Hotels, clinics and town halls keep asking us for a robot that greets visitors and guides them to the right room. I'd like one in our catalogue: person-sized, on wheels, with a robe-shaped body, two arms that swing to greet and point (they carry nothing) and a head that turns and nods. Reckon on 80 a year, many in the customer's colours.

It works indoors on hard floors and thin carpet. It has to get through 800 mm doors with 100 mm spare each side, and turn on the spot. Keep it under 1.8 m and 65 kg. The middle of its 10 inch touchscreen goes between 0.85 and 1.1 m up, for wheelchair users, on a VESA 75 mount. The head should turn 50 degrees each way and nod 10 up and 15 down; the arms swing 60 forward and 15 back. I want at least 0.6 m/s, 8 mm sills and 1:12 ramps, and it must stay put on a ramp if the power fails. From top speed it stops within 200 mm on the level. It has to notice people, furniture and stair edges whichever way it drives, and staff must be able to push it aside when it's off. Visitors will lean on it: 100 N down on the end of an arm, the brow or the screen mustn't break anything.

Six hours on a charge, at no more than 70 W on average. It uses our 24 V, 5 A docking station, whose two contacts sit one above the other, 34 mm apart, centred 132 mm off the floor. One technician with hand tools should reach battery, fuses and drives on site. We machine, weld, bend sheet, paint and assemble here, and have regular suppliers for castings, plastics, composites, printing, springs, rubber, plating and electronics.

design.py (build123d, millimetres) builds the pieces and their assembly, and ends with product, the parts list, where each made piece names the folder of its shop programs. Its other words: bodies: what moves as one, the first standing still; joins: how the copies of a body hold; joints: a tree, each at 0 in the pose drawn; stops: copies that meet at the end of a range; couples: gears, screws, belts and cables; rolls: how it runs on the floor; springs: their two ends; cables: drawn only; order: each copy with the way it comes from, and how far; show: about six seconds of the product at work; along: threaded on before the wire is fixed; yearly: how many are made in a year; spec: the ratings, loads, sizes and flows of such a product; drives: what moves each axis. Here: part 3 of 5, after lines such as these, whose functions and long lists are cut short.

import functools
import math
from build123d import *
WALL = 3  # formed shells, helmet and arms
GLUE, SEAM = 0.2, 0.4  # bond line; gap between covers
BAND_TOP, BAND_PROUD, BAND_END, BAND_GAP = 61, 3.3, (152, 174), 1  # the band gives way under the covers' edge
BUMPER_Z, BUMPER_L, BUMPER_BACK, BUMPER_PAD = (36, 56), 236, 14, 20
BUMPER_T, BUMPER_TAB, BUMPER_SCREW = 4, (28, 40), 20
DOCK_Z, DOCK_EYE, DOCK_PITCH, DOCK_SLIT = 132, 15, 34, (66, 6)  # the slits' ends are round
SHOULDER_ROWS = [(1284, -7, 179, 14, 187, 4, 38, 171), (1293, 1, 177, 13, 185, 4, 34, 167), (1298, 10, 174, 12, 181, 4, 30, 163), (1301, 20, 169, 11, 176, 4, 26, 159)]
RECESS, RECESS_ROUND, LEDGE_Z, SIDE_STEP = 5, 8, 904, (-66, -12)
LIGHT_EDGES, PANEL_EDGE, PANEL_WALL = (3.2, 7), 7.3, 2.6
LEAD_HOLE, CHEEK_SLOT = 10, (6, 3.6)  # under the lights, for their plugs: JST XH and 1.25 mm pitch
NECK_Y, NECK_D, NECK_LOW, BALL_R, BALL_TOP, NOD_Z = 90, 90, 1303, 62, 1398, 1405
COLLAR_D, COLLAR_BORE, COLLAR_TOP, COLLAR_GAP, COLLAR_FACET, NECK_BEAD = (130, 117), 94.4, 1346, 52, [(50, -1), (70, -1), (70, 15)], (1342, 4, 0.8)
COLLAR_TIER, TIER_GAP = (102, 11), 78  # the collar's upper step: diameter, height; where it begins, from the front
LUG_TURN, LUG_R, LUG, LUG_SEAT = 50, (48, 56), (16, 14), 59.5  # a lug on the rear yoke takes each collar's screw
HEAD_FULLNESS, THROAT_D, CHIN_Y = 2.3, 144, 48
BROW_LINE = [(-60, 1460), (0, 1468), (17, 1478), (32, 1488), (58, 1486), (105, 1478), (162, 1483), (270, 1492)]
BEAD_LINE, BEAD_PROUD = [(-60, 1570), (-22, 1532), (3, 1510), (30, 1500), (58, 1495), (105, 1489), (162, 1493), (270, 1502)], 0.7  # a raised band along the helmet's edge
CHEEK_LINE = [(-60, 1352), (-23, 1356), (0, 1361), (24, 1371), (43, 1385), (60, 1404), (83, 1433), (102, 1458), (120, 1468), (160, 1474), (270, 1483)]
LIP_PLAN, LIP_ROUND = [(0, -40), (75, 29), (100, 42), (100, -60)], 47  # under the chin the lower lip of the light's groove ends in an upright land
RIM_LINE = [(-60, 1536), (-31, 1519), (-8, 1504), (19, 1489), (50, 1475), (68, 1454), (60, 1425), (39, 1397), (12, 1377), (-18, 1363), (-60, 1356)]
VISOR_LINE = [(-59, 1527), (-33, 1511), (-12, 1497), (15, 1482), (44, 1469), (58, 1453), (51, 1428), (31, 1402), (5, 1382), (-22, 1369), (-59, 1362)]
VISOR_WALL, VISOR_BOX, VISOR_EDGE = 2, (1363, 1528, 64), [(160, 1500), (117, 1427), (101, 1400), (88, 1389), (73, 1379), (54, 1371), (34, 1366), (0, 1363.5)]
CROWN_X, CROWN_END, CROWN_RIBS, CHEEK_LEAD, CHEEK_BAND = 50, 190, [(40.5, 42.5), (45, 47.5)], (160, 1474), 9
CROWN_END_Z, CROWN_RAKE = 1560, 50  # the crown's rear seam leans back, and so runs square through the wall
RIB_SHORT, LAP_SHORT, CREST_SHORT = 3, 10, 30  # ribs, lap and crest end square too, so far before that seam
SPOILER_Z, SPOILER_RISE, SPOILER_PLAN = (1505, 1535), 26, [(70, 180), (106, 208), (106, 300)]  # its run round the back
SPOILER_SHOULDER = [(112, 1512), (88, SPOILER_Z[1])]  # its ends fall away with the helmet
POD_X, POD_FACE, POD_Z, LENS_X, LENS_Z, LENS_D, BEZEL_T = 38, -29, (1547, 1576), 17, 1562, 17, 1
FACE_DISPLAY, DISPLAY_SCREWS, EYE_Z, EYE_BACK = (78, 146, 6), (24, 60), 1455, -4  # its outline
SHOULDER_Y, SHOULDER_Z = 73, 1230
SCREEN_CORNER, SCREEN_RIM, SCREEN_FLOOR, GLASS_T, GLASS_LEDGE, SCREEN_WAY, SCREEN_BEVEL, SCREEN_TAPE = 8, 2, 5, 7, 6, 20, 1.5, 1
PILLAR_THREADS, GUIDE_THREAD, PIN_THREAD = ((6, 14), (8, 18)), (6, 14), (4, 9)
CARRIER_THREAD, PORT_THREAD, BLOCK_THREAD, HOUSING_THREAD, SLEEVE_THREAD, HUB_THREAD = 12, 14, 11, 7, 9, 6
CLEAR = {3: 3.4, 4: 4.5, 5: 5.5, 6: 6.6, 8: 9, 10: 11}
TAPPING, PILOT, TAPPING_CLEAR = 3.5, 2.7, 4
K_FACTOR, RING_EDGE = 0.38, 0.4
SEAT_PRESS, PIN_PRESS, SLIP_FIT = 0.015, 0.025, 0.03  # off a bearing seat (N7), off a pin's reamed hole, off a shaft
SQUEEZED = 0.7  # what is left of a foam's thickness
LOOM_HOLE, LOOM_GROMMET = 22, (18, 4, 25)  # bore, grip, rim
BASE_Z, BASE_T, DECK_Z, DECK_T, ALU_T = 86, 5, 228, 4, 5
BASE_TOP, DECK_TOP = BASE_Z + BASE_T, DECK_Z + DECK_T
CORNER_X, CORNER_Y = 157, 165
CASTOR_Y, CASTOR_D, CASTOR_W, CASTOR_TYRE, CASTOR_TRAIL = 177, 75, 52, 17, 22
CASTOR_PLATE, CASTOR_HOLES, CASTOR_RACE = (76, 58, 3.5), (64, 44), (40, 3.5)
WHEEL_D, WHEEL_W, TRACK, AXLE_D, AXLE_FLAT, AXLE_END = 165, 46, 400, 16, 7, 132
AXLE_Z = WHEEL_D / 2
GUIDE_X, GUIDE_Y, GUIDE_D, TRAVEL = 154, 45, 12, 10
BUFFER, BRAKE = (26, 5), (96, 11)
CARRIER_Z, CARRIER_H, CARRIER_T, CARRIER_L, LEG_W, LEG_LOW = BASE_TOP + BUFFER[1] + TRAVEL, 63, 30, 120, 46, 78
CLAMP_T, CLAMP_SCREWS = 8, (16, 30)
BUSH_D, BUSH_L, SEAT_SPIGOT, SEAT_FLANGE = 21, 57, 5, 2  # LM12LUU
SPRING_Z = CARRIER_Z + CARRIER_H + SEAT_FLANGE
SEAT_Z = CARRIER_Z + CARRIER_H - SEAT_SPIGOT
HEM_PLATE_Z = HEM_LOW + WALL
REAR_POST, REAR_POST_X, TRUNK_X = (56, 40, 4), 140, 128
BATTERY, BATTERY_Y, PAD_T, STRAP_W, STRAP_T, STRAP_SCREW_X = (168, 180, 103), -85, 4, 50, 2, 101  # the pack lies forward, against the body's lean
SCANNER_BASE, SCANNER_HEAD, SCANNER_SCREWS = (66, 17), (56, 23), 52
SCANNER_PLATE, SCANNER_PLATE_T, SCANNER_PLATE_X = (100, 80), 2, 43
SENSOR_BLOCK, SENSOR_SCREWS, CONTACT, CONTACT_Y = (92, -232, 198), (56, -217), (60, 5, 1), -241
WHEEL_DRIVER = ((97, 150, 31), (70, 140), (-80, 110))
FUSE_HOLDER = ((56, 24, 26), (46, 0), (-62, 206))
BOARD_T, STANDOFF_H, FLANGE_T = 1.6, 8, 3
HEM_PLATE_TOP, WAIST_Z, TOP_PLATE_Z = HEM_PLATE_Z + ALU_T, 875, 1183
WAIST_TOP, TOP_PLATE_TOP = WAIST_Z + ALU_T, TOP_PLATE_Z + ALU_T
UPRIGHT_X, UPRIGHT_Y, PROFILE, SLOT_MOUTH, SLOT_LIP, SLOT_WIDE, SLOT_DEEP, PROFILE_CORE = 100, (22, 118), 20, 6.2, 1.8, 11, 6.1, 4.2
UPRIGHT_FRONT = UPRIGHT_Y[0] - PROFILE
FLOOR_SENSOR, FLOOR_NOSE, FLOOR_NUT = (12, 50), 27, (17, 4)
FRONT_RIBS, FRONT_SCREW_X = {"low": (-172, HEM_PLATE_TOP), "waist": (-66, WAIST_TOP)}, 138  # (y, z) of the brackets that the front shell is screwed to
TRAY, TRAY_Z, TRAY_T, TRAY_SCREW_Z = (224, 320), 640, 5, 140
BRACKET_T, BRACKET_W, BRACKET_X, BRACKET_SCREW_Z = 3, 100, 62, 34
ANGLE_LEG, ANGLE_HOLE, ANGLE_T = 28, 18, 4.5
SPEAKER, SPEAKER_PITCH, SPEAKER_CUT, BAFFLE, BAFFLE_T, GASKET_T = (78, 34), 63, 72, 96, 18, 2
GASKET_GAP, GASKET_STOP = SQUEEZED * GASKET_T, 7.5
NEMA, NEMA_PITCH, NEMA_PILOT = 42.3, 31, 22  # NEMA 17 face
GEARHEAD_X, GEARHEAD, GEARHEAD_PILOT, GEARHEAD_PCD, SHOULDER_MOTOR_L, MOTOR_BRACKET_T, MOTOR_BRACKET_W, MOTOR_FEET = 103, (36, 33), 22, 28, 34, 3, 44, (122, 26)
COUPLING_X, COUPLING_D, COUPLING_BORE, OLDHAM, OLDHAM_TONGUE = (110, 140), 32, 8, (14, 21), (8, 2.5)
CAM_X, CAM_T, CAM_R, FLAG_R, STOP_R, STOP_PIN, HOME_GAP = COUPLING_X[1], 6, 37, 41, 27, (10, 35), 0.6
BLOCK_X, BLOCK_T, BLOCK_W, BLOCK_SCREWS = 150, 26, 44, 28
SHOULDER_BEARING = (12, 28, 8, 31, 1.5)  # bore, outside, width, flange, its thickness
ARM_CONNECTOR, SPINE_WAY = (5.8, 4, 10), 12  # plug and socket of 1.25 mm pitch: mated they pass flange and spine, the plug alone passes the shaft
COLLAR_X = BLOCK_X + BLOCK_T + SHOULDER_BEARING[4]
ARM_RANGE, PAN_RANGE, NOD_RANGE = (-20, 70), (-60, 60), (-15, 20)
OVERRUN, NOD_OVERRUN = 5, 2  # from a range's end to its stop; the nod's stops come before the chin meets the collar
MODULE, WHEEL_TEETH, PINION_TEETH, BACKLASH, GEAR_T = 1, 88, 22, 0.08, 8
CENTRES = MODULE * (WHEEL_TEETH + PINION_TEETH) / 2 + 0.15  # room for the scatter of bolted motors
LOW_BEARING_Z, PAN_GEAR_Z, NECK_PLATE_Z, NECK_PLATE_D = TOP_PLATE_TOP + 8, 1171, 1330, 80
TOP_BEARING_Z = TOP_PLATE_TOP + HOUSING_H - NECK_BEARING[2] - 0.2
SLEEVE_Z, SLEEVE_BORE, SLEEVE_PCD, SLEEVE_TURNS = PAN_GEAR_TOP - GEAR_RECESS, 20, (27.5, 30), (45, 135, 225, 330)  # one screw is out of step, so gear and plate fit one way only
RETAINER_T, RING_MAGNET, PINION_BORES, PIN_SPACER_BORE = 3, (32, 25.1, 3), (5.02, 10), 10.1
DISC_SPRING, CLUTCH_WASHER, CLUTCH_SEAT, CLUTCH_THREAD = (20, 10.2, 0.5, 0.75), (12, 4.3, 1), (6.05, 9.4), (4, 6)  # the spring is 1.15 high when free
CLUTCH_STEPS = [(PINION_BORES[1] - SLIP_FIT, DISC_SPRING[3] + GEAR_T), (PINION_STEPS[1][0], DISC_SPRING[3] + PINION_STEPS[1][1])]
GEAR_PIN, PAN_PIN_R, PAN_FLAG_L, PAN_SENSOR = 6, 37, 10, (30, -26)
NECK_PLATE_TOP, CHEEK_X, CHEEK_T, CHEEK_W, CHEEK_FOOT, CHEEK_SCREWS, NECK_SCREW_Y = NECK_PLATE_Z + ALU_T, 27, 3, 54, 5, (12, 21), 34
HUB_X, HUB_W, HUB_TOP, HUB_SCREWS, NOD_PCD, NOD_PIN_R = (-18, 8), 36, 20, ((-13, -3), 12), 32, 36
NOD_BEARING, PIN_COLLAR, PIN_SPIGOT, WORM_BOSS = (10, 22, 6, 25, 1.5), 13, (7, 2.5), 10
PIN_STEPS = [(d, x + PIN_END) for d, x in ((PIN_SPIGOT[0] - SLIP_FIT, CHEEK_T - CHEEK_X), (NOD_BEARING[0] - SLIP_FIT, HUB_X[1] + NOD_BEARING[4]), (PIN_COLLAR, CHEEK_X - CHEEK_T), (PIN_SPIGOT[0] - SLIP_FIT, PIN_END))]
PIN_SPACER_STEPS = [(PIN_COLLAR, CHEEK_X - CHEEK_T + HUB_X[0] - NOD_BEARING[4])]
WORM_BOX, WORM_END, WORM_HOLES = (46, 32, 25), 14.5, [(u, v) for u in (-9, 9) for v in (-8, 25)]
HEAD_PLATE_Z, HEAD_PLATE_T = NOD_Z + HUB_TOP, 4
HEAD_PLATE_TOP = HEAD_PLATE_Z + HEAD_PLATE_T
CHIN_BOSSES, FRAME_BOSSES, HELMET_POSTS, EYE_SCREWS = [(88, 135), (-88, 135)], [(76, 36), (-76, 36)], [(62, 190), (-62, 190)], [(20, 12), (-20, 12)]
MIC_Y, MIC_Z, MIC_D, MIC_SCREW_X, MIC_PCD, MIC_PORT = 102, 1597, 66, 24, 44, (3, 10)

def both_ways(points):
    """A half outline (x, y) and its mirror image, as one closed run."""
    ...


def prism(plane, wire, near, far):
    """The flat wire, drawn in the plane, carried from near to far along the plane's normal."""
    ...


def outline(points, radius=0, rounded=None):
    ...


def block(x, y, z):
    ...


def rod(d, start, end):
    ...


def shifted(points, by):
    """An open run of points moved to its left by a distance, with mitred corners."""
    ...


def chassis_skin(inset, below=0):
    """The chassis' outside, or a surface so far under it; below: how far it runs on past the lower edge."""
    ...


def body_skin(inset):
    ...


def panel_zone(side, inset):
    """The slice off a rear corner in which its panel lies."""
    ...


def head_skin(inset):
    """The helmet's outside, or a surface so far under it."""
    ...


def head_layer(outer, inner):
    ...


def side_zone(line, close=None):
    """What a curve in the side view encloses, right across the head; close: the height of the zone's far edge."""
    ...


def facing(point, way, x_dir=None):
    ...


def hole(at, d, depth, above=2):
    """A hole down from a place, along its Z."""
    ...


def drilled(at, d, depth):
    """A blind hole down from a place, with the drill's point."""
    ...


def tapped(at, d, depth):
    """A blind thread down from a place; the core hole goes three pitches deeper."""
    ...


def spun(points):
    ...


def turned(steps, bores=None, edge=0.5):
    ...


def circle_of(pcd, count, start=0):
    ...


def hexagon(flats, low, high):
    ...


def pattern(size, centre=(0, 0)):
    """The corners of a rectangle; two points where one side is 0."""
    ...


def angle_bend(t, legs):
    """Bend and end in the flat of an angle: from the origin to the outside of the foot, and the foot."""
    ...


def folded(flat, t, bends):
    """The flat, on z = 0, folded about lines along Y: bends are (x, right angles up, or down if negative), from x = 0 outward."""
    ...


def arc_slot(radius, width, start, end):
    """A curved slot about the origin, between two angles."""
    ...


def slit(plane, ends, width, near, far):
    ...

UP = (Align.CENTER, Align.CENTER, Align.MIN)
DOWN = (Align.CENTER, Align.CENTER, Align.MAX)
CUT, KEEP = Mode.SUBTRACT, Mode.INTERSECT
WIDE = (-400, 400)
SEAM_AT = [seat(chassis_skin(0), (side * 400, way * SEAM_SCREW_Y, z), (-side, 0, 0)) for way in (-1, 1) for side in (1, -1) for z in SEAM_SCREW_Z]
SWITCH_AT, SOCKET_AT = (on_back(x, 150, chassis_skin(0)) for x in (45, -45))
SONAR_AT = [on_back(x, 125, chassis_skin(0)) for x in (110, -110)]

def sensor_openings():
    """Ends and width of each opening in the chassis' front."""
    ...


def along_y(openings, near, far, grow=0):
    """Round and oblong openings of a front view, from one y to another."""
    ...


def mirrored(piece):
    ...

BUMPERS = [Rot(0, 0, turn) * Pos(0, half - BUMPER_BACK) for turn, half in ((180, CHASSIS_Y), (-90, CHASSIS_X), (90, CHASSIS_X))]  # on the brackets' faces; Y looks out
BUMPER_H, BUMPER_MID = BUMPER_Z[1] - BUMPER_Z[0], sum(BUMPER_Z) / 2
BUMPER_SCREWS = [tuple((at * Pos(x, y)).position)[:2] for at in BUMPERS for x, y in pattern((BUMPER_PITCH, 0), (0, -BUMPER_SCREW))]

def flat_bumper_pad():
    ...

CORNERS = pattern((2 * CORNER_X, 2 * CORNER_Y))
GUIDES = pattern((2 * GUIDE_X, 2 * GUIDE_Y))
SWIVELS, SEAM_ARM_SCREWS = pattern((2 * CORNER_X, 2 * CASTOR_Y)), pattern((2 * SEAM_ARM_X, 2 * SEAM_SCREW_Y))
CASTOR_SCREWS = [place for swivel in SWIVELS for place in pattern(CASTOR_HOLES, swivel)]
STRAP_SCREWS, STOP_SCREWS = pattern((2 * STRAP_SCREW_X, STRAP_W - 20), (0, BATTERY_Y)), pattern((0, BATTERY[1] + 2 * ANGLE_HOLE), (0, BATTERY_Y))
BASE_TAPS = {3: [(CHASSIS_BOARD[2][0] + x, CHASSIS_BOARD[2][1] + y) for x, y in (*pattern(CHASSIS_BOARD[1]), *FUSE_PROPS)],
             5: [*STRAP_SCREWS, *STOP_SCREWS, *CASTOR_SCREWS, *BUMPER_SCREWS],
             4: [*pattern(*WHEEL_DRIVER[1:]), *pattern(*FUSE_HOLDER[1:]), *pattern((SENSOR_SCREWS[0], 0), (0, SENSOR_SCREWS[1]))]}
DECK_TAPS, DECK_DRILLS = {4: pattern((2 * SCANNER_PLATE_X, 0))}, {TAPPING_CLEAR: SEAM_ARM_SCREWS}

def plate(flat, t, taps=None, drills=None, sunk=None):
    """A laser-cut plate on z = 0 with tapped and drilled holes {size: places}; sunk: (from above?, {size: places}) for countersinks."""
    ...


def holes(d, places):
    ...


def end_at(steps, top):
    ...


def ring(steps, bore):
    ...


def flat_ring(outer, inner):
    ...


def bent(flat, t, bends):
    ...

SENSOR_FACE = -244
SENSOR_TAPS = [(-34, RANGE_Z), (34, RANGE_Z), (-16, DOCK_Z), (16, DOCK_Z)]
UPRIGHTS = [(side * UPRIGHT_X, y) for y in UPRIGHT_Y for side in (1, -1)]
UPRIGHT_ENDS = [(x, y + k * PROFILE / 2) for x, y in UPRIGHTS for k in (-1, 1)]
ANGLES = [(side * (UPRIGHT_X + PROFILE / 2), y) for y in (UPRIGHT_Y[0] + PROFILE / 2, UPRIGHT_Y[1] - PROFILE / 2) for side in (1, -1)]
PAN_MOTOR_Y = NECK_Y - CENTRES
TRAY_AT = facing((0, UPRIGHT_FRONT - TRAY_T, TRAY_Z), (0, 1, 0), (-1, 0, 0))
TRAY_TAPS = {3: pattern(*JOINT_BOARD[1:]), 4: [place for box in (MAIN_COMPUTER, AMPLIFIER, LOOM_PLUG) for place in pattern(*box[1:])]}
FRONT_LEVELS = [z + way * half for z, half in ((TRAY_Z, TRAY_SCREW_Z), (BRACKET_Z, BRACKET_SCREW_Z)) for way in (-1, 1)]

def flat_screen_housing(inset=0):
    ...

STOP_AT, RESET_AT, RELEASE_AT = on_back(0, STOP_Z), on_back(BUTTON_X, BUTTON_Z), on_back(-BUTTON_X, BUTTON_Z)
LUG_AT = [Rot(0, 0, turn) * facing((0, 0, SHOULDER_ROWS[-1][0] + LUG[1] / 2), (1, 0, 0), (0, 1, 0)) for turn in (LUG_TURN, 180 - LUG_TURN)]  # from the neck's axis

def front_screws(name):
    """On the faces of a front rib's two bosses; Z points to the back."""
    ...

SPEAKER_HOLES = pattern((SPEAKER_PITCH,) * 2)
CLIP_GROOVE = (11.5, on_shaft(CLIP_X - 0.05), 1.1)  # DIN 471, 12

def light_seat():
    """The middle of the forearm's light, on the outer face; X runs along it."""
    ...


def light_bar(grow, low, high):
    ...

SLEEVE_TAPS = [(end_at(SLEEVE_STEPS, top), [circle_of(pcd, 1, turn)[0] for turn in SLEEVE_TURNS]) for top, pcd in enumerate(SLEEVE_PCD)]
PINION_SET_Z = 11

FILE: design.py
CLUTCH_SET_Z = DISC_SPRING[3] + PINION_SET_Z


def make_clutch_hub():
    """A disc spring presses the nod pinion on its collar with 240 N: it slips at 0.5 N m, before a hand on the head can strip the worm."""
    with BuildPart() as hub:
        add(turned(CLUTCH_STEPS, edge=0.3))
        add([tapped(end_at(CLUTCH_STEPS, False), *CLUTCH_THREAD), drilled(end_at(CLUTCH_STEPS, True), *CLUTCH_SEAT)], mode=CUT)
        add(rod(3, (0, 0, CLUTCH_SET_Z), (10, 0, CLUTCH_SET_Z)), mode=CUT)
    return hub.part


CHEEK_HOLES = pattern((2 * CHEEK_SCREWS[0], 2 * CHEEK_SCREWS[1]))
NECK_TAPS = {4: [*CHEEK_HOLES, *pattern((0, 2 * NECK_SCREW_Y))]}
NECK_SUNK = (True, {3: SLEEVE_TAPS[1][1]})


def flat_neck_plate():
    return flat_ring(NECK_PLATE_D, SLEEVE_BORE)


def make_neck_plate():
    return plate(flat_neck_plate(), ALU_T, NECK_TAPS, sunk=NECK_SUNK)


CHEEK_BENDS, CHEEK_END = angle_bend(CHEEK_T, (NOD_Z - NECK_PLATE_TOP, CHEEK_X - CHEEK_FOOT))
ANGLE_SENSOR, ANGLE_SENSOR_T, ANGLE_SENSOR_HOLES = (RING_MAGNET[0] / 2 + 1.5, 33), 5, pattern((0, 16), (28, 0))
SENSOR_CHEEK_SEATS = {PIN_SPIGOT[0]: (0, 0)}
MOTOR_CHEEK_SEATS = {**SENSOR_CHEEK_SEATS, WORM_BOSS: (-CENTRES, 0)}  # reamed in one jig, they set the nod's mesh


def flat_cheek(top):
    """The nod axis lies at the origin; +X runs down to the foot."""
    with BuildSketch() as flat:
        Polygon(*((x, y) for y, x in both_ways([(CHEEK_W / 2, CHEEK_END), (CHEEK_W / 2, 25), (18, 0), (18, -top)])[::-1]), align=None)
        fillet(flat.vertices().filter_by(lambda v: abs(v.X - 25) > 1 and abs(v.X) > 1), 3)
        add([holes(5, pattern((0, 2 * CHEEK_SCREWS[1]), (CHEEK_END + CHEEK_FOOT - CHEEK_SCREWS[0], 0))), holes(SLEEVE_BORE + 2, [(CHEEK_END + CHEEK_FOOT, 0)])], mode=CUT)
    return flat.sketch


def flat_motor_cheek():
    with BuildSketch() as flat:
        add(flat_cheek(CENTRES + 32))
        add(holes(CLEAR[3] + 0.2, [(-CENTRES - v, u) for u, v in WORM_HOLES]), mode=CUT)
        add(arc_slot(NOD_PIN_R, GEAR_PIN + 0.8, -NOD_RANGE[1] - NOD_OVERRUN, NOD_OVERRUN - NOD_RANGE[0]), mode=CUT)  # the nod's stops: the steel pin meets its ends
    return flat.sketch


def cheek(flat, seats):
    with BuildPart() as part:
        add(folded(flat, CHEEK_T, CHEEK_BENDS))
        add([hole(Pos(x, y, CHEEK_T), d, CHEEK_T + 1) for d, (x, y) in seats.items()], mode=CUT)
    return part.part


def make_motor_cheek():
    return cheek(flat_motor_cheek(), MOTOR_CHEEK_SEATS)


def flat_sensor_cheek():
    with BuildSketch() as flat:
        add(flat_cheek(10))
        add(holes(CLEAR[3], ANGLE_SENSOR_HOLES), mode=CUT)
    return flat.sketch


def make_sensor_cheek():
    return cheek(flat_sensor_cheek(), SENSOR_CHEEK_SEATS)


HUB_T = HUB_X[1] - HUB_X[0]
HUB_TAPS = [(u, HUB_TOP, x - HUB_X[0]) for x in HUB_SCREWS[0] for u in (-HUB_SCREWS[1], HUB_SCREWS[1])]


def flat_nod_hub():
    with BuildSketch() as flat:
        with Locations((0, HUB_TOP)):
            Rectangle(HUB_W, HUB_TOP + HUB_W / 2 + 2, align=(Align.CENTER, Align.MAX))
        fillet(flat.vertices().group_by(Axis.Y)[0], 8)
    return flat.sketch


def make_nod_hub():
    with BuildPart() as hub:
        extrude(flat_nod_hub(), HUB_T)
        Hole((NOD_BEARING[1] - SEAT_PRESS) / 2)  # 22 N7
        chamfer([e for e in hub.edges().filter_by(GeomType.CIRCLE) if e.arc_center.Y ** 2 < 0.01], 0.4)
        add([tapped(Pos(x, y, HUB_T), 3, HUB_THREAD) for x, y in circle_of(NOD_PCD, 4, 45)], mode=CUT)
        add([tapped(facing(p, (0, 1, 0)), 3, HUB_THREAD) for p in HUB_TAPS], mode=CUT)
    return hub.part


def make_nod_pin():
    with BuildPart() as pin:
        add(turned(PIN_STEPS, edge=RING_EDGE))
        add([tapped(end_at(PIN_STEPS, top), *PIN_THREAD) for top in (False, True)], mode=CUT)
    return pin.part


def make_pin_spacer():
    return ring(PIN_SPACER_STEPS, PIN_SPACER_BORE)

@functools.cache
def make_neck_shell():
    """Half of the neck: a tube that swells into the ball on which the head nods."""
    def side(inset):
        r, ball = NECK_D / 2 - inset, BALL_R - inset
        on_ball = lambda z: (math.sqrt(ball ** 2 - (NOD_Z - z) ** 2), z)
        return [(r, NECK_LOW), (r, NOD_Z - math.sqrt(ball ** 2 - r * r)), on_ball(BALL_TOP - 15), on_ball(BALL_TOP)]
    outer, inner = side(0), side(2.5)
    with BuildPart() as neck:
        with BuildSketch(Plane.XZ):
            with BuildLine():
                for run in (outer, inner):
                    Line(*run[:2])
                    ThreePointArc(*run[1:])
                Line(outer[0], inner[0])
                Line(outer[-1], inner[-1])
            make_face()
        revolve(revolution_arc=180)
        z, wide, proud = NECK_BEAD
        with BuildSketch(Plane.XZ), Locations((NECK_D / 2 - proud, z)):
            Ellipse(2 * proud, wide / 2)
        revolve(revolution_arc=180)
        add(block((-7, 7), (NECK_SCREW_Y - 5, NECK_D / 2 - 1.5), (NECK_PLATE_TOP, NECK_PLATE_TOP + 4)))
        add(hole(Pos(0, NECK_SCREW_Y, NECK_PLATE_TOP + 4), CLEAR[4], 5), mode=CUT)
    return neck.part


@functools.cache
def make_left_collar():
    low, top, inner = SHOULDER_ROWS[-1][0] + GLUE, COLLAR_TOP, COLLAR_BORE / 2
    with BuildPart() as collar:
        with BuildSketch(Plane.XZ.rotated((0, 0, COLLAR_GAP - 90))) as section:
            Polygon((COLLAR_D[0] / 2, low), (COLLAR_D[1] / 2, top), (inner, top), (inner, low), align=None)
            fillet(section.vertices().group_by(Axis.Y)[-1].sort_by(Axis.X)[-1], 4)
        revolve(revolution_arc=180 - COLLAR_GAP - 0.2)
        with BuildSketch(Plane.XZ.rotated((0, 0, TIER_GAP - 90))):
            Polygon((COLLAR_TIER[0] / 2 + 1, top), (COLLAR_TIER[0] / 2 - 1, top + COLLAR_TIER[1]), (inner, top + COLLAR_TIER[1]), (inner, top), align=None)
        revolve(revolution_arc=180 - TIER_GAP - 0.2)
        add(Rot(0, 0, COLLAR_GAP - 90) * prism(Plane.XY, outline(COLLAR_FACET), low - 1, top + 1), mode=CUT)
        pocket = block((-LUG[0] / 2 - 0.3, LUG[0] / 2 + 0.3), (-LUG[1], LUG[1] / 2 + 0.3), (0, LUG_R[1]))
        add([LUG_AT[0] * cut for cut in (pocket, rod(TAPPING_CLEAR, (0, 0, 0), (0, 0, 70)), rod(7.4, (0, 0, LUG_SEAT), (0, 0, 70)))], mode=CUT)
    return collar.part


def make_right_collar():
    return mirrored(make_left_collar())


# ---------------------------------------------------------------- head

HEAD_PLATE_HOLES = [*CHIN_BOSSES, *FRAME_BOSSES, *HELMET_POSTS]
HEAD_TAPS, HEAD_WAY = {3: EYE_SCREWS}, (-16, NECK_Y + 38)
HUB_HOLES = [(x, NECK_Y + u) for x in HUB_SCREWS[0] for u in (-HUB_SCREWS[1], HUB_SCREWS[1])]


def flat_head_carrier():
    with BuildSketch() as flat:
        add(Face(outline(both_ways([(45, 0), (88, 30), (99, 135), (72, 200)]), 10)))
        with Locations((32, NECK_Y)):
            RectangleRounded(52, 96, 5, mode=CUT)
        add(holes(18, [(12, NECK_Y)]), mode=CUT)  # passes the clutch
        add([holes(TAPPING_CLEAR, HEAD_PLATE_HOLES), holes(CLEAR[3], HUB_HOLES), holes(LOOM_HOLE, [HEAD_WAY]), holes(36, [(-58, NECK_Y), (0, 172)])], mode=CUT)
    return flat.sketch


def make_head_carrier():
    return plate(flat_head_carrier(), HEAD_PLATE_T, HEAD_TAPS)


def cheek_zone(by):
    return side_zone(shifted(CHEEK_LINE, by), 1300)


def chin_zone(grow):
    return cheek_zone(grow - CHEEK_BAND) & block(WIDE, (CHIN_Y - grow, 400), (1300, 1600))


def throat():
    return slit(Plane.XY, [(0, NECK_Y - 20), (0, NECK_Y + 4)], THROAT_D, 1300, BALL_TOP)


def carrier_bosses(places):
    """Bosses from the wall up to the head carrier"""
    return [(rod(11, (x, y, 1340), (x, y, HEAD_PLATE_Z)) & head_skin(1.8)) - hole(Pos(x, y, HEAD_PLATE_Z), PILOT, 12) for x, y in places]


def make_chin_shell():
    with BuildPart() as chin:
        add(head_layer(0, WALL) & chin_zone(-0.1))
        add(carrier_bosses(CHIN_BOSSES))
        add([throat(), *(rod(9, (x, y, 1340), (x, y, HEAD_PLATE_Z)) for x, y in HELMET_POSTS)], mode=CUT)
    return chin.part


def make_face_frame():
    with BuildPart() as frame:
        add(head_layer(0, WALL) - side_zone(BROW_LINE, 1700) - side_zone(RIM_LINE) - chin_zone(0))
        before_lip = prism(Plane.XY, outline(both_ways(LIP_PLAN), LIP_ROUND, LIP_PLAN[:1]), 1340, BALL_TOP)
        add((cheek_zone(2.2) - (cheek_zone(-2.2) - before_lip)) - head_skin(1.4), mode=CUT)  # the light's groove
        add(carrier_bosses(FRAME_BOSSES))
        add([throat(), slit(Plane.YZ, pattern((CHEEK_SLOT[0], 0), CHEEK_LEAD), CHEEK_SLOT[1], -150, 150)], mode=CUT)
    return frame.part


def make_visor_rim():
    with BuildPart() as rim:
        add((side_zone(shifted(RIM_LINE, -0.2)) - side_zone(VISOR_LINE)) & head_layer(-0.8, WALL))
    return rim.part


VISOR_INSET = WALL + GLUE


def make_visor():
    with BuildPart() as visor:
        add((head_skin(VISOR_INSET) - Pos(0, 0, -0.5) * head_skin(VISOR_INSET + VISOR_WALL)) & block(WIDE, (-100, VISOR_BOX[2]), VISOR_BOX[:2]))
        add([prism(Plane.XZ, visor_relief(), -100, 100)], mode=CUT)
    return visor.part


def visor_relief():
    """What is trimmed off behind the rim's lower edge"""
    return outline(both_ways([(160, 1300), *VISOR_EDGE]))


DISPLAY_FOOT, DISPLAY_BRACKET = 24, (22, 80)
DISPLAY_BENDS, DISPLAY_END = angle_bend(BRACKET_T, (EYE_Z - HEAD_PLATE_TOP, DISPLAY_FOOT))


def flat_display_bracket():
    """The face display's middle lies at the origin; +X runs down to the foot"""
    top, wide = DISPLAY_BRACKET
    with BuildSketch() as flat:
        with Locations(((DISPLAY_END - top) / 2, 0)):
            RectangleRounded(DISPLAY_END + top, wide, 4)
        add(holes(CLEAR[3], [*pattern(DISPLAY_SCREWS), *((DISPLAY_END - DISPLAY_FOOT + y - EYE_BACK, x) for x, y in EYE_SCREWS)]), mode=CUT)
    return flat.sketch


def make_display_bracket():
    return bent(flat_display_bracket(), BRACKET_T, DISPLAY_BENDS)


def crown_zone(x, short=0, low=1500):
    """A strip over the head, between two x or so far to each side, that ends so far short of the crown's rear seam."""
    rake = math.radians(CROWN_RAKE)
    end = [(CROWN_END + (z - CROWN_END_Z) * math.tan(rake) - short / math.cos(rake), z) for z in (low, 1700)]
    return prism(Plane.YZ, outline([(-100, low), *end, (-100, 1700)]), *(x if isinstance(x, list) else (-x, x)))


@functools.cache
def make_left_helmet_half():
    with BuildPart() as helmet:
        above, below, half = side_zone(shifted(BROW_LINE, 0.2), 1700), side_zone(BEAD_LINE, 1300), block((0.1, 200), WIDE, (0, 2000)) - crown_zone(CROWN_X)
        add([head_layer(0, WALL) & half & (above - below), head_layer(-BEAD_PROUD, WALL) & half & (above & below)])
        add(side_zone(shifted(RIM_LINE, 0.1)), mode=CUT)
        for x, y in HELMET_POSTS[:1]:
            add((rod(11, (x, y, HEAD_PLATE_TOP), (x, y, 1600)) & head_skin(1.8)) - hole(facing((x, y, HEAD_PLATE_TOP), (0, 0, -1)), PILOT, 12))
    return helmet.part


def make_right_helmet_half():
    return mirrored(make_left_helmet_half())


def make_spoiler():
    with BuildPart() as spoiler:
        with BuildSketch(Plane.XY.offset(SPOILER_Z[0])):
            Polygon(*both_ways(SPOILER_PLAN), align=None)
        extrude(amount=SPOILER_Z[1] - SPOILER_Z[0])
        add(prism(Plane.XZ, outline(both_ways([(SPOILER_SHOULDER[0][0], 1400), *SPOILER_SHOULDER]), 25, both_ways(SPOILER_SHOULDER[1:])), *WIDE), mode=KEEP)
        add(Pos(0, 0, SPOILER_RISE) * head_skin(0), mode=KEEP)
        add(head_skin(-0.15), mode=CUT)
    return spoiler.part


CAMERA_Y, MIC_PORTS, MIC_SCREWS = POD_FACE + 10, circle_of(MIC_PCD, 4, 45), pattern((2 * MIC_SCREW_X, 0))


def flat_microphone_gasket():
    """Seals a microphone to its own duct in the crown"""
    return flat_ring(MIC_PORT[1] - 1, MIC_PORT[0])


def make_microphone_gasket():
    return plate(flat_microphone_gasket(), GASKET_T)


def flat_camera_bezel():
    with BuildSketch() as flat:
        with Locations((0, sum(POD_Z) / 2 - LENS_Z)):
            RectangleRounded(2 * POD_X, POD_Z[1] - POD_Z[0], 1)
        add(holes(LENS_D, pattern((2 * LENS_X, 0))), mode=CUT)
    return flat.sketch


def make_camera_bezel():
    return plate(flat_camera_bezel(), BEZEL_T)


def make_crown():
    low, top = POD_Z
    with BuildPart() as crown:
        add((head_layer(0.8, WALL) & crown_zone(CROWN_X - GLUE, GLUE)) - side_zone(shifted(RIM_LINE, 0.1)))
        add(head_layer(-1, 2) & crown_zone(CROWN_X - 1) & block(WIDE, (-100, 0), (1523, 1531)))  # brow
        add(head_layer(-1.2, 2.2) & crown_zone(POD_X - 2, CREST_SHORT, 1580))  # crest
        add([head_layer(-0.4, 1.6) & crown_zone(sorted(side * x for x in rib), RIB_SHORT, 1534) for rib in CROWN_RIBS for side in (1, -1)])
        add([head_layer(2.4, 4) & crown_zone(CROWN_X - 3, RIB_SHORT, 1536), head_layer(WALL + GLUE, 5.5) & crown_zone(CROWN_X + 6, LAP_SHORT, 1537)])  # lap
        pod = outline([(POD_FACE, low), (POD_FACE, top), (25, 1594), (70, 1602), (70, low)], 3, [(POD_FACE, top)])
        add(prism(Plane.YZ, pod, -POD_X, POD_X) - (head_skin(4.6) - block(WIDE, (-100, CAMERA_Y), (1500, 1700))))
        add([rod(9, (x, MIC_Y, MIC_Z), (x, MIC_Y, MIC_Z + 9)) for x, _ in MIC_SCREWS])
        add([rod(MIC_PORT[1], (x, MIC_Y + y, MIC_Z + GASKET_GAP), (x, MIC_Y + y, MIC_Z + 9)) for x, y in MIC_PORTS])
        add([hole(facing((x, MIC_Y, MIC_Z), (0, 0, -1)), PILOT, 8) for x, _ in MIC_SCREWS], mode=CUT)
        add(block((3 - POD_X, POD_X - 3), (CAMERA_Y, 30), (LENS_Z - 11, LENS_Z + 11)), mode=CUT)
        add(along_y([([(side * LENS_X, LENS_Z)], LENS_D) for side in (1, -1)], -60, 0), mode=CUT)
        add(hole(facing((0, CAMERA_Y, LENS_Z), (0, 1, 0)), PILOT, 8.8), mode=CUT)
        add([rod(MIC_PORT[0], (x, MIC_Y + y, MIC_Z), (x, MIC_Y + y, 1630)) for x, y in MIC_PORTS], mode=CUT)  # microphone ports
    return crown.part


# ---------------------------------------------------------------- bought parts

def socket(flats, top, depth):
    return hexagon(flats, top - depth, top + 1)


def shank(d, length):
    return [(0, -length), (d / 2 - 0.5, -length), (d / 2, 0.5 - length), (d / 2, 0)]


@functools.cache
def make_cap_screw(d, length):  # ISO 4762
    with BuildPart() as screw:
        head = {5: 8.5, 8: 13}[d] / 2
        add(spun([*shank(d, length), (head, 0), (head, 0.9 * d), (head - 0.1 * d, d), (0, d)]))
        add(socket(0.78 * d, d, d / 2), mode=CUT)
    return screw.part


@functools.cache
def make_button_screw(d, length):  # ISO 7380
    with BuildPart() as screw:
        head, high = {3: 5.7, 4: 7.6, 5: 9.5, 6: 10.5}[d] / 2, 0.55 * d
        add(spun([*shank(d, length), (head, 0), (head, 0.15 * high), (0.8 * head, 0.65 * high), (0.45 * head, high), (0, high)]))
        add(socket(0.62 * d, high, 0.35 * d), mode=CUT)
    return screw.part


@functools.cache
def make_sunk_screw(d, length):  # ISO 10642
    with BuildPart() as screw:
        add(spun([*shank(d, length)[:-1], (d / 2, -0.62 * d), (1.12 * d, 0), (0, 0)]))
        add(socket(0.62 * d, 0, 0.35 * d), mode=CUT)
    return screw.part


@functools.cache
def make_tapping_screw(length):
    with BuildPart() as screw:
        add(spun([(0, -length), (0.35, -length), (TAPPING / 2, 2.8 - length), (TAPPING / 2, 0), (3.3, 0), (3.3, 1.6), (2.25, 2.9), (0, 2.9)]))
        add([block((-1.8, 1.8), (-0.4, 0.4), (1.5, 3)), block((-0.4, 0.4), (-1.8, 1.8), (1.5, 3))], mode=CUT)
    return screw.part


@functools.cache
def make_set_screw(d, length):  # ISO 4026
    with BuildPart() as screw:
        add(spun([*shank(d, length), (0, 0)]))
        add(socket(d / 2, 0, d / 2), mode=CUT)
    return screw.part


@functools.cache
def make_dowel(d, length):  # ISO 8734
    with BuildPart() as pin:
        add(turned([(d, length)], edge=0.2))
    return pin.part


@functools.cache
def make_nut(d, flats, high):
    with BuildPart() as nut:
        add(hexagon(flats, 0, high))
        Hole(d / 2)
    return nut.part


def make_insert():  # its knurl is left off
    with BuildPart() as insert:
        Cylinder(2.5, 6, align=DOWN)
        Hole(2)
    return insert.part


def make_standoff():
    with BuildPart() as standoff:
        add(hexagon(5.5, 0, STANDOFF_H))
        Cylinder(1.5, 6, align=DOWN)
        with Locations((0, 0, STANDOFF_H)):
            Hole(1.5, 6)
    return standoff.part


def make_slot_nut():
    """Its sprung ball bears on the slot's floor, and keeps it where it is put."""
    with BuildPart() as nut:
        add(prism(Plane.YZ, outline(both_ways([(3.2, -3.6), (4.8, -1.6), (4.8, 0), (2.95, 0), (2.95, 0.9)])), -5, 10))
        with Locations((6.5, 0, SLOT_LIP - SLOT_DEEP + 1.5)):
            Sphere(1.5)
        Hole(2.5)
    return nut.part


def make_corner_bracket():
    """Its legs lie along +X under z = 0 and down -Z."""
    with BuildPart() as bracket:
        add(prism(Plane.XZ, outline([(0, 0), (0, -ANGLE_LEG), (ANGLE_T, -ANGLE_LEG), (ANGLE_LEG, -ANGLE_T), (ANGLE_LEG, 0)]), -9.5, 9.5))
        add(block((ANGLE_T, 40), (-7, 7), (-40, -ANGLE_T)), mode=CUT)
        add([hole(Pos(ANGLE_HOLE, 0), CLEAR[5], 6), rod(CLEAR[5], (-1, 0, -ANGLE_HOLE), (6, 0, -ANGLE_HOLE))], mode=CUT)
    return bracket.part


@functools.cache
def make_grommet(d, bore, grip, rim):
    """For a hole of diameter d; its ribs are drawn as a plain oversize"""
    with BuildPart() as grommet:
        add(turned([(d + 0.3, grip), (rim, grip + 1)], bore, 0.2))
    return grommet.part


def make_disc_spring():  # DIN 2093, drawn at its fitted height
    outside, inside, t, high = DISC_SPRING
    with BuildPart() as disc:
        add(spun([(outside / 2, 0), (outside / 2, t), (inside / 2, high), (inside / 2, high - t)]))
    return disc.part


def make_large_washer():  # ISO 7093
    return plate(flat_ring(*CLUTCH_WASHER[:2]), CLUTCH_WASHER[2])


def make_circlip():  # DIN 471, 12
    with BuildPart() as clip:
        with BuildSketch():
            with Locations((0, -0.4)):
                Circle(7.6)
            Circle(CLIP_GROOVE[0] / 2, mode=CUT)
            with Locations((0, 7)):
                Rectangle(2, 6, mode=CUT)
        extrude(amount=1)
    return clip.part


def race(bore, outside):
    return bore + 0.32 * (outside - bore)


@functools.cache
def make_inner_ring(bore, outside, width, *flange):
    with BuildPart() as inner:
        add(turned([(race(bore, outside), width)], bore, 0.2))
    return inner.part


@functools.cache
def make_outer_ring(bore, outside, width, flange=0, flange_t=0):
    """A flange lies at the top."""
    with BuildPart() as outer:
        add(turned([(outside, width - flange_t), (flange, width)] if flange else [(outside, width)], race(bore, outside) + 0.5, 0.2))
    return outer.part


CASTOR_AXLE = (CASTOR_TRAIL, 0, CASTOR_D / 2 - BASE_Z)


def make_castor_plate():
    with BuildPart() as mount:
        with BuildSketch():
            RectangleRounded(*CASTOR_PLATE[1::-1], 5)
            add(holes(CLEAR[5], pattern(CASTOR_HOLES[::-1])), mode=CUT)
        extrude(amount=-CASTOR_PLATE[2])
        Cylinder(CASTOR_RACE[0] / 2, CASTOR_PLATE[2] + CASTOR_RACE[1], align=DOWN)
        Cylinder(5, 30, align=DOWN)
    return mount.part


def on_castor_axle(d, near, far):
    return rod(d, Vector(CASTOR_AXLE) + (0, near, 0), Vector(CASTOR_AXLE) + (0, far, 0))


def make_castor_hood():
    inside = CASTOR_W / 2 - CASTOR_TYRE
    with BuildPart() as hood:
        with BuildSketch(Plane.XZ), Locations(CASTOR_AXLE[::2]):
            Circle(CASTOR_D / 2 + 3)
            Rectangle(200, 200, rotation=35, align=(Align.CENTER, Align.MAX), mode=CUT)
        extrude(amount=CASTOR_W / 2 - 0.5, both=True)
        with Locations((0, 0, -CASTOR_PLATE[2] - CASTOR_RACE[1])):
            Cylinder(inside + 1.5, 33, align=DOWN)
        add(on_castor_axle(45, -inside, inside))
        add([on_castor_axle(CASTOR_D + 2, way * (inside - 0.2), way * 40) for way in (1, -1)], mode=CUT)
        add([on_castor_axle(8.1, -20, 20), hole(Pos(), 10.1, 30.2)], mode=CUT)
    return hood.part


def make_castor_wheels():
    with BuildPart() as wheels:
        add([on_castor_axle(CASTOR_D, way * (CASTOR_W / 2 - CASTOR_TYRE), way * CASTOR_W / 2) for way in (1, -1)])
        fillet(wheels.edges(), 3)
        add([on_castor_axle(52, way * (CASTOR_W / 2 - 3), way * 40) for way in (1, -1)], mode=CUT)
        add(on_castor_axle(8, -20, 20))
    return wheels.part


RIM_D, HUB_ROOM = 125, WHEEL_W / 2 - 7.1


def make_hub_stator():
    with BuildPart() as stator:
        add(rod(AXLE_D, (0, 0, AXLE_END - TRACK / 2), (0, 0, 0)))
        add(block(WIDE, (-20, -AXLE_FLAT), (-100, -WHEEL_W / 2 - 5)), mode=CUT)
        add(rod(RIM_D - 16.2, (0, 0, BRAKE[1] - HUB_ROOM), (0, 0, HUB_ROOM)))
    return stator.part


def make_wheel_brake():
    """Springs press its plate on the rotor's side; its coil lifts it."""
    with BuildPart() as brake:
        add(rod(BRAKE[0], (0, 0, -HUB_ROOM), (0, 0, BRAKE[1] - HUB_ROOM)))
        Hole(AXLE_D / 2)
    return brake.part


def make_guide_bush():
    return ring([(BUSH_D - SLIP_FIT, BUSH_L)], GUIDE_D + SLIP_FIT)


@functools.cache
def make_bumper_switch():
    """Lies between pad and band."""
    with BuildPart() as strip:
        add((BUMPERS[0].inverse() * chassis_skin(WALL - BAND_PROUD + 0.1)) & block((-BUMPER_L / 2, BUMPER_L / 2), (0, 2 * BUMPER_PAD), BUMPER_Z))
        extrude(flat_bumper_pad(), BAND_TOP, mode=CUT)
    return strip.part


def make_floor_sensor():
    """Looks along +Z."""
    with BuildPart() as sensor:
        add(Pos(0, 0, FLOOR_NOSE - FLOOR_SENSOR[1]) * turned([FLOOR_SENSOR]))
    return sensor.part


def make_arm_connector():
    """Mated outside the arm, and pushed in with the leads' slack as the arm slides on."""
    with BuildPart() as pair:
        Box(*ARM_CONNECTOR, align=UP)
    return pair.part


def make_sensor_magnet():
    return plate(flat_ring(*RING_MAGNET[:2]), RING_MAGNET[2])


def make_hub_rotor():
    with BuildPart() as rotor:
        Cylinder(RIM_D / 2, WHEEL_W - 2)
        Cylinder(RIM_D / 2 - 8, WHEEL_W - 14, mode=CUT)
        Cylinder(AXLE_D / 2 + 0.05, WHEEL_W, align=DOWN, mode=CUT)
    return rotor.part


def make_tyre():
    with BuildPart() as tyre:
        Cylinder(WHEEL_D / 2, WHEEL_W)
        fillet(tyre.edges().filter_by(GeomType.CIRCLE), 9)
        Hole(RIM_D / 2)
    return tyre.part


def make_battery():
    with BuildPart() as pack:
        Box(*BATTERY, align=UP)
        fillet(pack.edges().filter_by(Axis.Z), 5)
    return pack.part


def case_size(unit):
    """A flanged box's case, between its screws."""
    return [size - 22 if size - pitch == 10 else size for size, pitch in zip(unit[0], unit[1])]


def make_flanged_box(unit):
    with BuildPart() as box:
        Box(*unit[0][:2], FLANGE_T, align=UP)
        with Locations(*pattern(unit[1])):
            Hole(CLEAR[4] / 2)
        Box(*case_size(unit), unit[0][2], align=UP)
    return box.part


def make_scanner():
    with BuildPart() as scanner:
        Box(SCANNER_BASE[0], SCANNER_BASE[0], SCANNER_BASE[1], align=DOWN)
        fillet(scanner.edges().filter_by(Axis.Z), 6)
        with Locations(*pattern((SCANNER_SCREWS,) * 2)):
            Hole(1.5, 8)
        add(turned([(SCANNER_HEAD[0], SCANNER_HEAD[1])], edge=2))
    return scanner.part


def snouted(openings, taps, high):
    """A sensor on the back of the sensor block, which looks through it."""
    (x, z), back = taps[1], SENSOR_BLOCK[1]
    with BuildPart() as sensor:
        add([block((-x - 5, x + 5), (back, back + FLANGE_T), (z - high / 2, z + high / 2)), block((6 - x, x - 6), (back, back + 11), (z - high / 2, z + high / 2))])
        add(along_y(openings, SENSOR_FACE - 1.5, back, -2.2))
        add(along_y([([p], TAPPING_CLEAR) for p in taps], back, back + FLANGE_T), mode=CUT)
    return sensor.part


def make_range_sensor():
    return snouted(sensor_openings()[:2], SENSOR_TAPS[:2], 22)


def make_dock_receiver():
    return snouted(sensor_openings()[2:3], SENSOR_TAPS[2:], 18)


def make_panel_device(d, deep, front):
    """A switch or socket for a round hole: front is its line (r, z) before the panel."""
    with BuildPart() as device:
        add(spun([(0, -deep), (d / 2, -deep), (d / 2, 0), *front, (0, front[-1][1])]))
    return device.part


STOP_BUTTON = (22, 47, [(14.75, 0), (14.75, 11), (11, 11), (11, 25), (20, 25), (20, 34), (14, 39)])
MAIN_SWITCH = (22, 40, [(12.5, 0), (12.5, 2), (9, 2), (9, 4)])
PUSH_BUTTON = (16, 26, [(9, 0), (9, 1.5), (6, 2)])
CHARGE_SOCKET = (16, 16, [(9.5, 0), (9.5, 2), (8, 2), (8, 7), (6.5, 7), (6.5, 1)])
SONAR = (16, 20, [(10, 0), (10, 1.5), (7.5, 2)])
SPEAKER_FLANGE = 2.5


def make_speaker():
    with BuildPart() as speaker:
        with BuildSketch():
            RectangleRounded(SPEAKER[0], SPEAKER[0], 8)
        extrude(amount=-SPEAKER_FLANGE)
        add(spun([(0, -1), (SPEAKER_CUT / 2, -1), (SPEAKER_CUT / 2, -6), (22, -20), (25, -20), (25, -SPEAKER[1]), (0, -SPEAKER[1])]))
        add([spun([(0, 0), (33, 0), (11, -12), (0, -9)]), *(hole(Pos(x, y), TAPPING_CLEAR, 4) for x, y in SPEAKER_HOLES)], mode=CUT)
    return speaker.part


def make_touch_panel():
    with BuildPart() as panel:
        extrude(Pos(0, 0, SCREEN_TAPE) * flat_screen_housing(SCREEN_RIM + 1), GLASS_T - SCREEN_TAPE)
        extrude(Pos(0, 0, -4) * flat_screen_housing(SCREEN_RIM + GLASS_LEDGE + 1), 4 + SCREEN_TAPE)
    return panel.part


def stepper_case(top, length):
    with BuildPart() as case, Locations((0, 0, top)):
        Box(NEMA, NEMA, length, align=DOWN)
        chamfer(case.edges().filter_by(Axis.Z), 4)
    return case.part


def make_geared_stepper():
    with BuildPart() as motor:
        Cylinder(GEARHEAD[0] / 2, GEARHEAD[1], align=DOWN)
        add(stepper_case(-GEARHEAD[1], SHOULDER_MOTOR_L))
        Cylinder(GEARHEAD_PILOT / 2, 2, align=UP)
        add([hole(Pos(0, 0, 2), 8.1, 12), *(hole(Pos(x, y), 3, 7) for x, y in circle_of(GEARHEAD_PCD, 4, 45))], mode=CUT)
    return motor.part


PAN_MOTOR_L = 40


def make_pan_stepper():
    with BuildPart() as motor:
        add(stepper_case(0, PAN_MOTOR_L))
        Cylinder(NEMA_PILOT / 2, 2, align=UP)
        add([hole(Pos(0, 0, 2), 5.1, 12), *(hole(Pos(x, y), 3, 4.5) for x, y in pattern((NEMA_PITCH,) * 2))], mode=CUT)
    return motor.part


def make_worm_motor():
    """The can points along +Y."""
    long, wide, thick = WORM_BOX
    with BuildPart() as motor:
        add([block((-wide / 2, wide / 2), (-WORM_END, long - WORM_END), (-thick, 0)), rod(24.4, (0, long - WORM_END, -thick / 2), (0, long - WORM_END + 31, -thick / 2))])
        Cylinder((WORM_BOSS - SLIP_FIT) / 2, 0.8, align=UP)
        add([hole(Pos(0, 0, 1), 6.1, 11), *(hole(Pos(x, y), 3, 5) for x, y in WORM_HOLES)], mode=CUT)
    return motor.part


def make_motor_shaft(d, out, flat):
    """A motor's output, with its flat toward +X."""
    with BuildPart() as shaft:
        add(rod(d, (0, 0, -10), (0, 0, out)))
        add(block((d / 2 - 0.5, d), WIDE, (out - flat, out)), mode=CUT)
    return shaft.part


COUPLING_L, COUPLING_SETS = COUPLING_X[1] - COUPLING_X[0], (6, 25.5)


def oldham_tongue(k):
    """The two tongues cross, so the disc lets the shafts lie 1 mm and half a degree out of line."""
    wide, deep = OLDHAM_TONGUE
    return Rot(0, 0, 90 * k) * (rod(COUPLING_D - 1, (0, 0, OLDHAM[k] - deep), (0, 0, OLDHAM[k] + deep)) & block(WIDE, (-wide / 2, wide / 2), WIDE))


def coupling_hub(k, low, high):
    with BuildPart() as hub:
        add([Pos(0, 0, low) * turned([(COUPLING_D, high - low)], edge=0.3), oldham_tongue(k)])
        Hole(COUPLING_BORE / 2)
        add(rod(4, (0, 0, COUPLING_SETS[k]), (0, COUPLING_D, COUPLING_SETS[k])), mode=CUT)
    return hub.part


def make_slip_coupling():  # its friction plates are not drawn
    return coupling_hub(0, 0, OLDHAM[0])


def make_coupling_hub():
    return coupling_hub(1, OLDHAM[1], COUPLING_L)


def make_coupling_disc():
    wide, deep = OLDHAM_TONGUE
    with BuildPart() as disc:
        add(Pos(0, 0, OLDHAM[0]) * turned([(COUPLING_D, OLDHAM[1] - OLDHAM[0])], COUPLING_BORE + 3, 0.3))
        add([Rot(0, 0, 90 * k) * block(WIDE, (-wide / 2, wide / 2), (z - deep, z + deep)) for k, z in enumerate(OLDHAM)], mode=CUT)
    return disc.part


HOME_SENSOR_L = 30


def make_home_sensor():
    with BuildPart() as sensor:
        Cylinder(4, HOME_SENSOR_L, align=DOWN)
    return sensor.part


def make_angle_sensor():
    with BuildPart() as sensor:
        add(block(ANGLE_SENSOR, (-12, 12), (0, ANGLE_SENSOR_T)))
        with Locations(*ANGLE_SENSOR_HOLES):
            Hole(1.5)
    return sensor.part


@functools.cache
def make_body_light():
    with BuildPart() as light:
        add((panel_zone(1, LIGHT_EDGES[0]) - panel_zone(1, LIGHT_EDGES[1])) & body_skin(1))
        add(body_skin(RECESS - GLUE), mode=CUT)
    return light.part


@functools.cache
def make_cheek_light():
    with BuildPart() as light:
        add((cheek_zone(2) - cheek_zone(-2)) & block((0.5, 200), (-50, 240), (1340, 1500)) & head_layer(-0.7, 1.3))
    return light.part


def make_arm_light():
    with BuildPart() as light:
        add(light_bar(0, -4, 1))
    return light.part


def make_face_display():
    """Looks along -Z."""
    with BuildPart() as display:
        Box(*FACE_DISPLAY, align=DOWN)
        fillet(display.edges().filter_by(Axis.Z), 3)
        with Locations(*pattern(DISPLAY_SCREWS)):
            Hole(1.5, 4)
    return display.part


SPLITTER = (12, 26, 8)


def make_light_splitter():
    with BuildPart() as splitter:
        Box(*SPLITTER, align=UP)
    return splitter.part


def make_camera():
    """Looks along +Z."""
    with BuildPart() as camera:
        Box(2 * POD_X - 10, 20, 8, align=DOWN)
        with GridLocations(2 * LENS_X, 0, 2, 1):
            Cylinder(LENS_D / 2 - 0.3, CAMERA_Y - POD_FACE - 0.5, align=UP)
        Hole(TAPPING_CLEAR / 2)
    return camera.part


def make_microphone_array():
    with BuildPart() as array:
        Cylinder(MIC_D / 2, 3, align=DOWN)
        with GridLocations(2 * MIC_SCREW_X, 0, 2, 1):
            Hole(TAPPING_CLEAR / 2)
    return array.part


# ---------------------------------------------------------------- places

def on_level(z, points, down=False):
    return [Pos(x, y, z) * Rot(180 * down, 0, 0) for x, y in points]


def on_face(at, z, points, down=False):
    return [at * place for place in on_level(z, points, down)]


def along_x(x, y, z):
    """Z points to the robot's left, Y up."""
    return Plane.YZ.location * Pos(y, z, x)


def sided(about_y, places):
    """The left side's places, then the same turned half round to the right side."""
    turn = Pos(0, about_y) * Rot(0, 0, 180) * Pos(0, -about_y)
    return [*places, *(turn * place for place in places)]


def at_shoulder(x):
    return along_x(x, SHOULDER_Y, SHOULDER_Z)


def at_nod(x, rise=0):
    return along_x(x, NECK_Y, NOD_Z + rise)


def box_at(unit, on):
    return on * Pos(*unit[2])


def box_screws(on, *units):
    return [place for unit in units for place in on_face(on, FLANGE_T, pattern(*unit[1:]))]


def radial(r, z, turn=90):
    """A set screw whose top lies at a radius from the axis; toward +Y unless turned otherwise."""
    return Rot(0, 0, turn) * facing((r, 0, z), (1, 0, 0))


def sideways(x, points, way):
    return [facing((x, y, z), (way, 0, 0)) for y, z in points]


FLIP = Rot(180, 0, 0)
ON_BASE, ON_HEM, ON_TRAY = Pos(0, 0, BASE_TOP), Pos(0, 0, HEM_PLATE_TOP), TRAY_AT * Pos(0, 0, TRAY_T)
CASTORS = [Pos(x, y, BASE_Z) * Rot(0, 0, -math.copysign(90, y)) for x, y in SWIVELS]
WHEELS = sided(0, [along_x(TRACK / 2, 0, AXLE_Z)])
LEFT_GUIDES = GUIDES[2:]
CLAMP_Z = AXLE_Z - AXLE_FLAT - CLAMP_T
STRAP_Z = BASE_TOP + BATTERY[2] + SQUEEZED * PAD_T
ANGLES_AT = [Pos(x, y, WAIST_Z) * Rot(0, 0, 180 * (x < 0)) for x, y in ANGLES]
ANGLE_SLOTS = [at * facing((0, 0, -ANGLE_HOLE), (1, 0, 0), (0, 0, 1)) for at in ANGLES_AT]
FRONT_SLOTS = [facing((x, UPRIGHT_FRONT, z), (0, -1, 0), (0, 0, 1)) for z in FRONT_LEVELS for x in (-UPRIGHT_X, UPRIGHT_X)]
STAYS = [f"{level} side stay" for level in ("Bottom", "Low", "Middle", "High", "Top")]
SHOULDER_MOTOR_AT = at_shoulder(GEARHEAD_X) * Rot(0, 0, 90)

SHOULDER_BEARINGS = sided(SHOULDER_Y, [at_shoulder(BLOCK_X - SHOULDER_BEARING[4] + SHOULDER_BEARING[2]) * FLIP, at_shoulder(COLLAR_X - SHOULDER_BEARING[2])])
HOME_FACE, PAN_HOME_FACE = SHOULDER_Z - FLAG_R - HOME_GAP, PAN_GEAR_Z + PAN_FLAG_L + HOME_GAP
NECK = Pos(0, NECK_Y)
PAN_MOTOR_AT, PAN_PINION_AT = (Pos(0, PAN_MOTOR_Y, z) * FLIP for z in (TOP_PLATE_TOP, PAN_GEAR_Z + GEAR_T))
NECK_BEARINGS = [NECK * Pos(0, 0, z) for z in (LOW_BEARING_Z, TOP_BEARING_Z)]
NOD_BEARINGS = [at_nod(HUB_X[1] + NOD_BEARING[4] - NOD_BEARING[2]), at_nod(HUB_X[0] - NOD_BEARING[4] + NOD_BEARING[2]) * FLIP]
MOTOR_CHEEK_AT, SENSOR_CHEEK_AT = (facing((side * CHEEK_X, NECK_Y, NOD_Z), (-side, 0, 0), (0, 0, -1)) for side in (1, -1))
NOD_MOTOR_AT, NOD_GEAR_AT, NOD_PINION_AT = at_nod(CHEEK_X, CENTRES) * Rot(0, 180, 0), at_nod(HUB_X[1]), at_nod(HUB_X[1], CENTRES)
CLUTCH_AT = NOD_PINION_AT * Pos(0, 0, -DISC_SPRING[3])
CAMERA_AT = facing((0, CAMERA_Y, LENS_Z), (0, -1, 0), (1, 0, 0))
DISPLAY_AT, SPLITTER_AT = facing((0, EYE_BACK, EYE_Z), (0, 1, 0), (0, 0, -1)), Pos(-52, 145, HEAD_PLATE_TOP)
SHELL_BRACKETS = [at for name in FRONT_RIBS for at in front_screws(name)]
ARM_LIGHT_AT = light_seat()
ARM_LIGHT_X, ARM_LIGHT_Z = (Plane(ARM_LIGHT_AT).x_dir, Plane(ARM_LIGHT_AT).z_dir)
to_right = lambda v: (-v.X, v.Y, v.Z)

AT = {
    "Castor": CASTORS,
    "Castor screw": on_level(BASE_Z - CASTOR_PLATE[2], CASTOR_SCREWS, True),
    "Pillar": on_level(BASE_TOP, CORNERS),
    "Pillar screw": on_level(BASE_Z, CORNERS, True),
    "Wheel": WHEELS,
    "Wheel carrier": sided(0, [along_x(GUIDE_X - CARRIER_T / 2, 0, AXLE_Z)]),
    "Axle clamp": sided(0, [Pos(GUIDE_X, 0, CLAMP_Z)]),
    "Axle clamp screw": sided(0, on_level(CLAMP_Z, pattern(CLAMP_SCREWS, (GUIDE_X, 0)), True)),
    "Guide bush": sided(0, on_level(SEAT_Z - BUSH_L, LEFT_GUIDES)),
    "Spring seat": sided(0, on_level(SEAT_Z, LEFT_GUIDES)),
    "Guide post": sided(0, on_level(BASE_TOP, LEFT_GUIDES)),
    "Travel buffer": sided(0, [*on_level(BASE_TOP, LEFT_GUIDES), *on_level(DECK_Z - BUFFER[1], LEFT_GUIDES)]),
    "Wheel spring": sided(0, on_level(SPRING_Z, LEFT_GUIDES)),
    "Guide post screw": [*on_level(BASE_Z, GUIDES, True), *on_level(DECK_TOP, GUIDES)],
    "Strap screw": on_level(BASE_TOP + STRAP_T, STRAP_SCREWS),
    "Battery stop": sided(BATTERY_Y, [Pos(0, BATTERY_Y + BATTERY[1] / 2, BASE_TOP) * Rot(0, 0, 90) * FLIP]),
    "Battery stop screw": on_level(BASE_TOP + ANGLE_T, STOP_SCREWS),
    "Bumper bracket": [at * facing((0, 0, BUMPER_MID), (0, -1, 0), (0, 0, 1)) for at in BUMPERS],
    "Bumper bracket screw": on_level(BASE_Z - BUMPER_T, BUMPER_SCREWS, True),
    "Bumper pad": [at * Pos(0, 0, BUMPER_Z[0]) for at in BUMPERS],
    "Bumper switch": BUMPERS,
    "Chassis unit screw": [*box_screws(ON_BASE, WHEEL_DRIVER, FUSE_HOLDER), *on_level(BASE_TOP + 4, pattern((SENSOR_SCREWS[0], 0), (0, SENSOR_SCREWS[1])))],
    "Board standoff": [*on_level(BASE_TOP, BASE_TAPS[3]), *on_face(ON_TRAY, 0, TRAY_TAPS[3])],
    "Board screw": [*on_level(BASE_TOP + STANDOFF_H + BOARD_T, BASE_TAPS[3]), *on_face(ON_TRAY, STANDOFF_H + BOARD_T, TRAY_TAPS[3])],
    "Dock contact": [facing((0, CONTACT_Y + CONTACT[2], DOCK_Z + k * DOCK_PITCH / 2), (0, -1, 0), (1, 0, 0)) for k in (-1, 1)],
    "Front sensor screw": [facing((x, SENSOR_BLOCK[1] + FLANGE_T, z), (0, 1, 0)) for x, z in SENSOR_TAPS],
    "Scanner screw": on_level(DECK_TOP + SCANNER_PLATE_T, pattern((SCANNER_SCREWS,) * 2)),
    "Scanner plate screw": on_level(DECK_TOP + SCANNER_PLATE_T, DECK_TAPS[4]),
    "Seam": sided(0, [Pos()]),
    "Seam screw": [at * Pos(0, 0, 1.5) for at in SEAM_AT],
    "Seam insert": [at * Pos(0, 0, -WALL - GLUE) for at in SEAM_AT],
    "Seam bar screw": on_level(DECK_TOP, SEAM_ARM_SCREWS),
    "Ultrasonic sensor": SONAR_AT,
    "Large panel nut": [at * Pos(0, 0, -WALL - bow) * FLIP for at, bow in ((SWITCH_AT, 0.06), (STOP_AT, 0.3))],
    "Small panel nut": [at * Pos(0, 0, -WALL - bow) * FLIP for at, bow in ((SOCKET_AT, 0.03), (RESET_AT, 0.2), *((at, 0.03) for at in SONAR_AT), (RELEASE_AT, 0.2))],
    "Front post": on_level(DECK_TOP, pattern((2 * CORNER_X, 0), (0, -CORNER_Y))),
    "Rear post": sided(CORNER_Y, [Pos(REAR_POST_X, CORNER_Y, DECK_TOP)]),
    "Body bolt": on_level(HEM_PLATE_TOP, CORNERS),
    "Upright": [at * Rot(0, 0, 180 * (at.position.Y > SHOULDER_Y)) for at in on_level(HEM_PLATE_TOP, UPRIGHTS)],
    "Upright foot screw": on_level(HEM_PLATE_Z, UPRIGHT_ENDS, True),
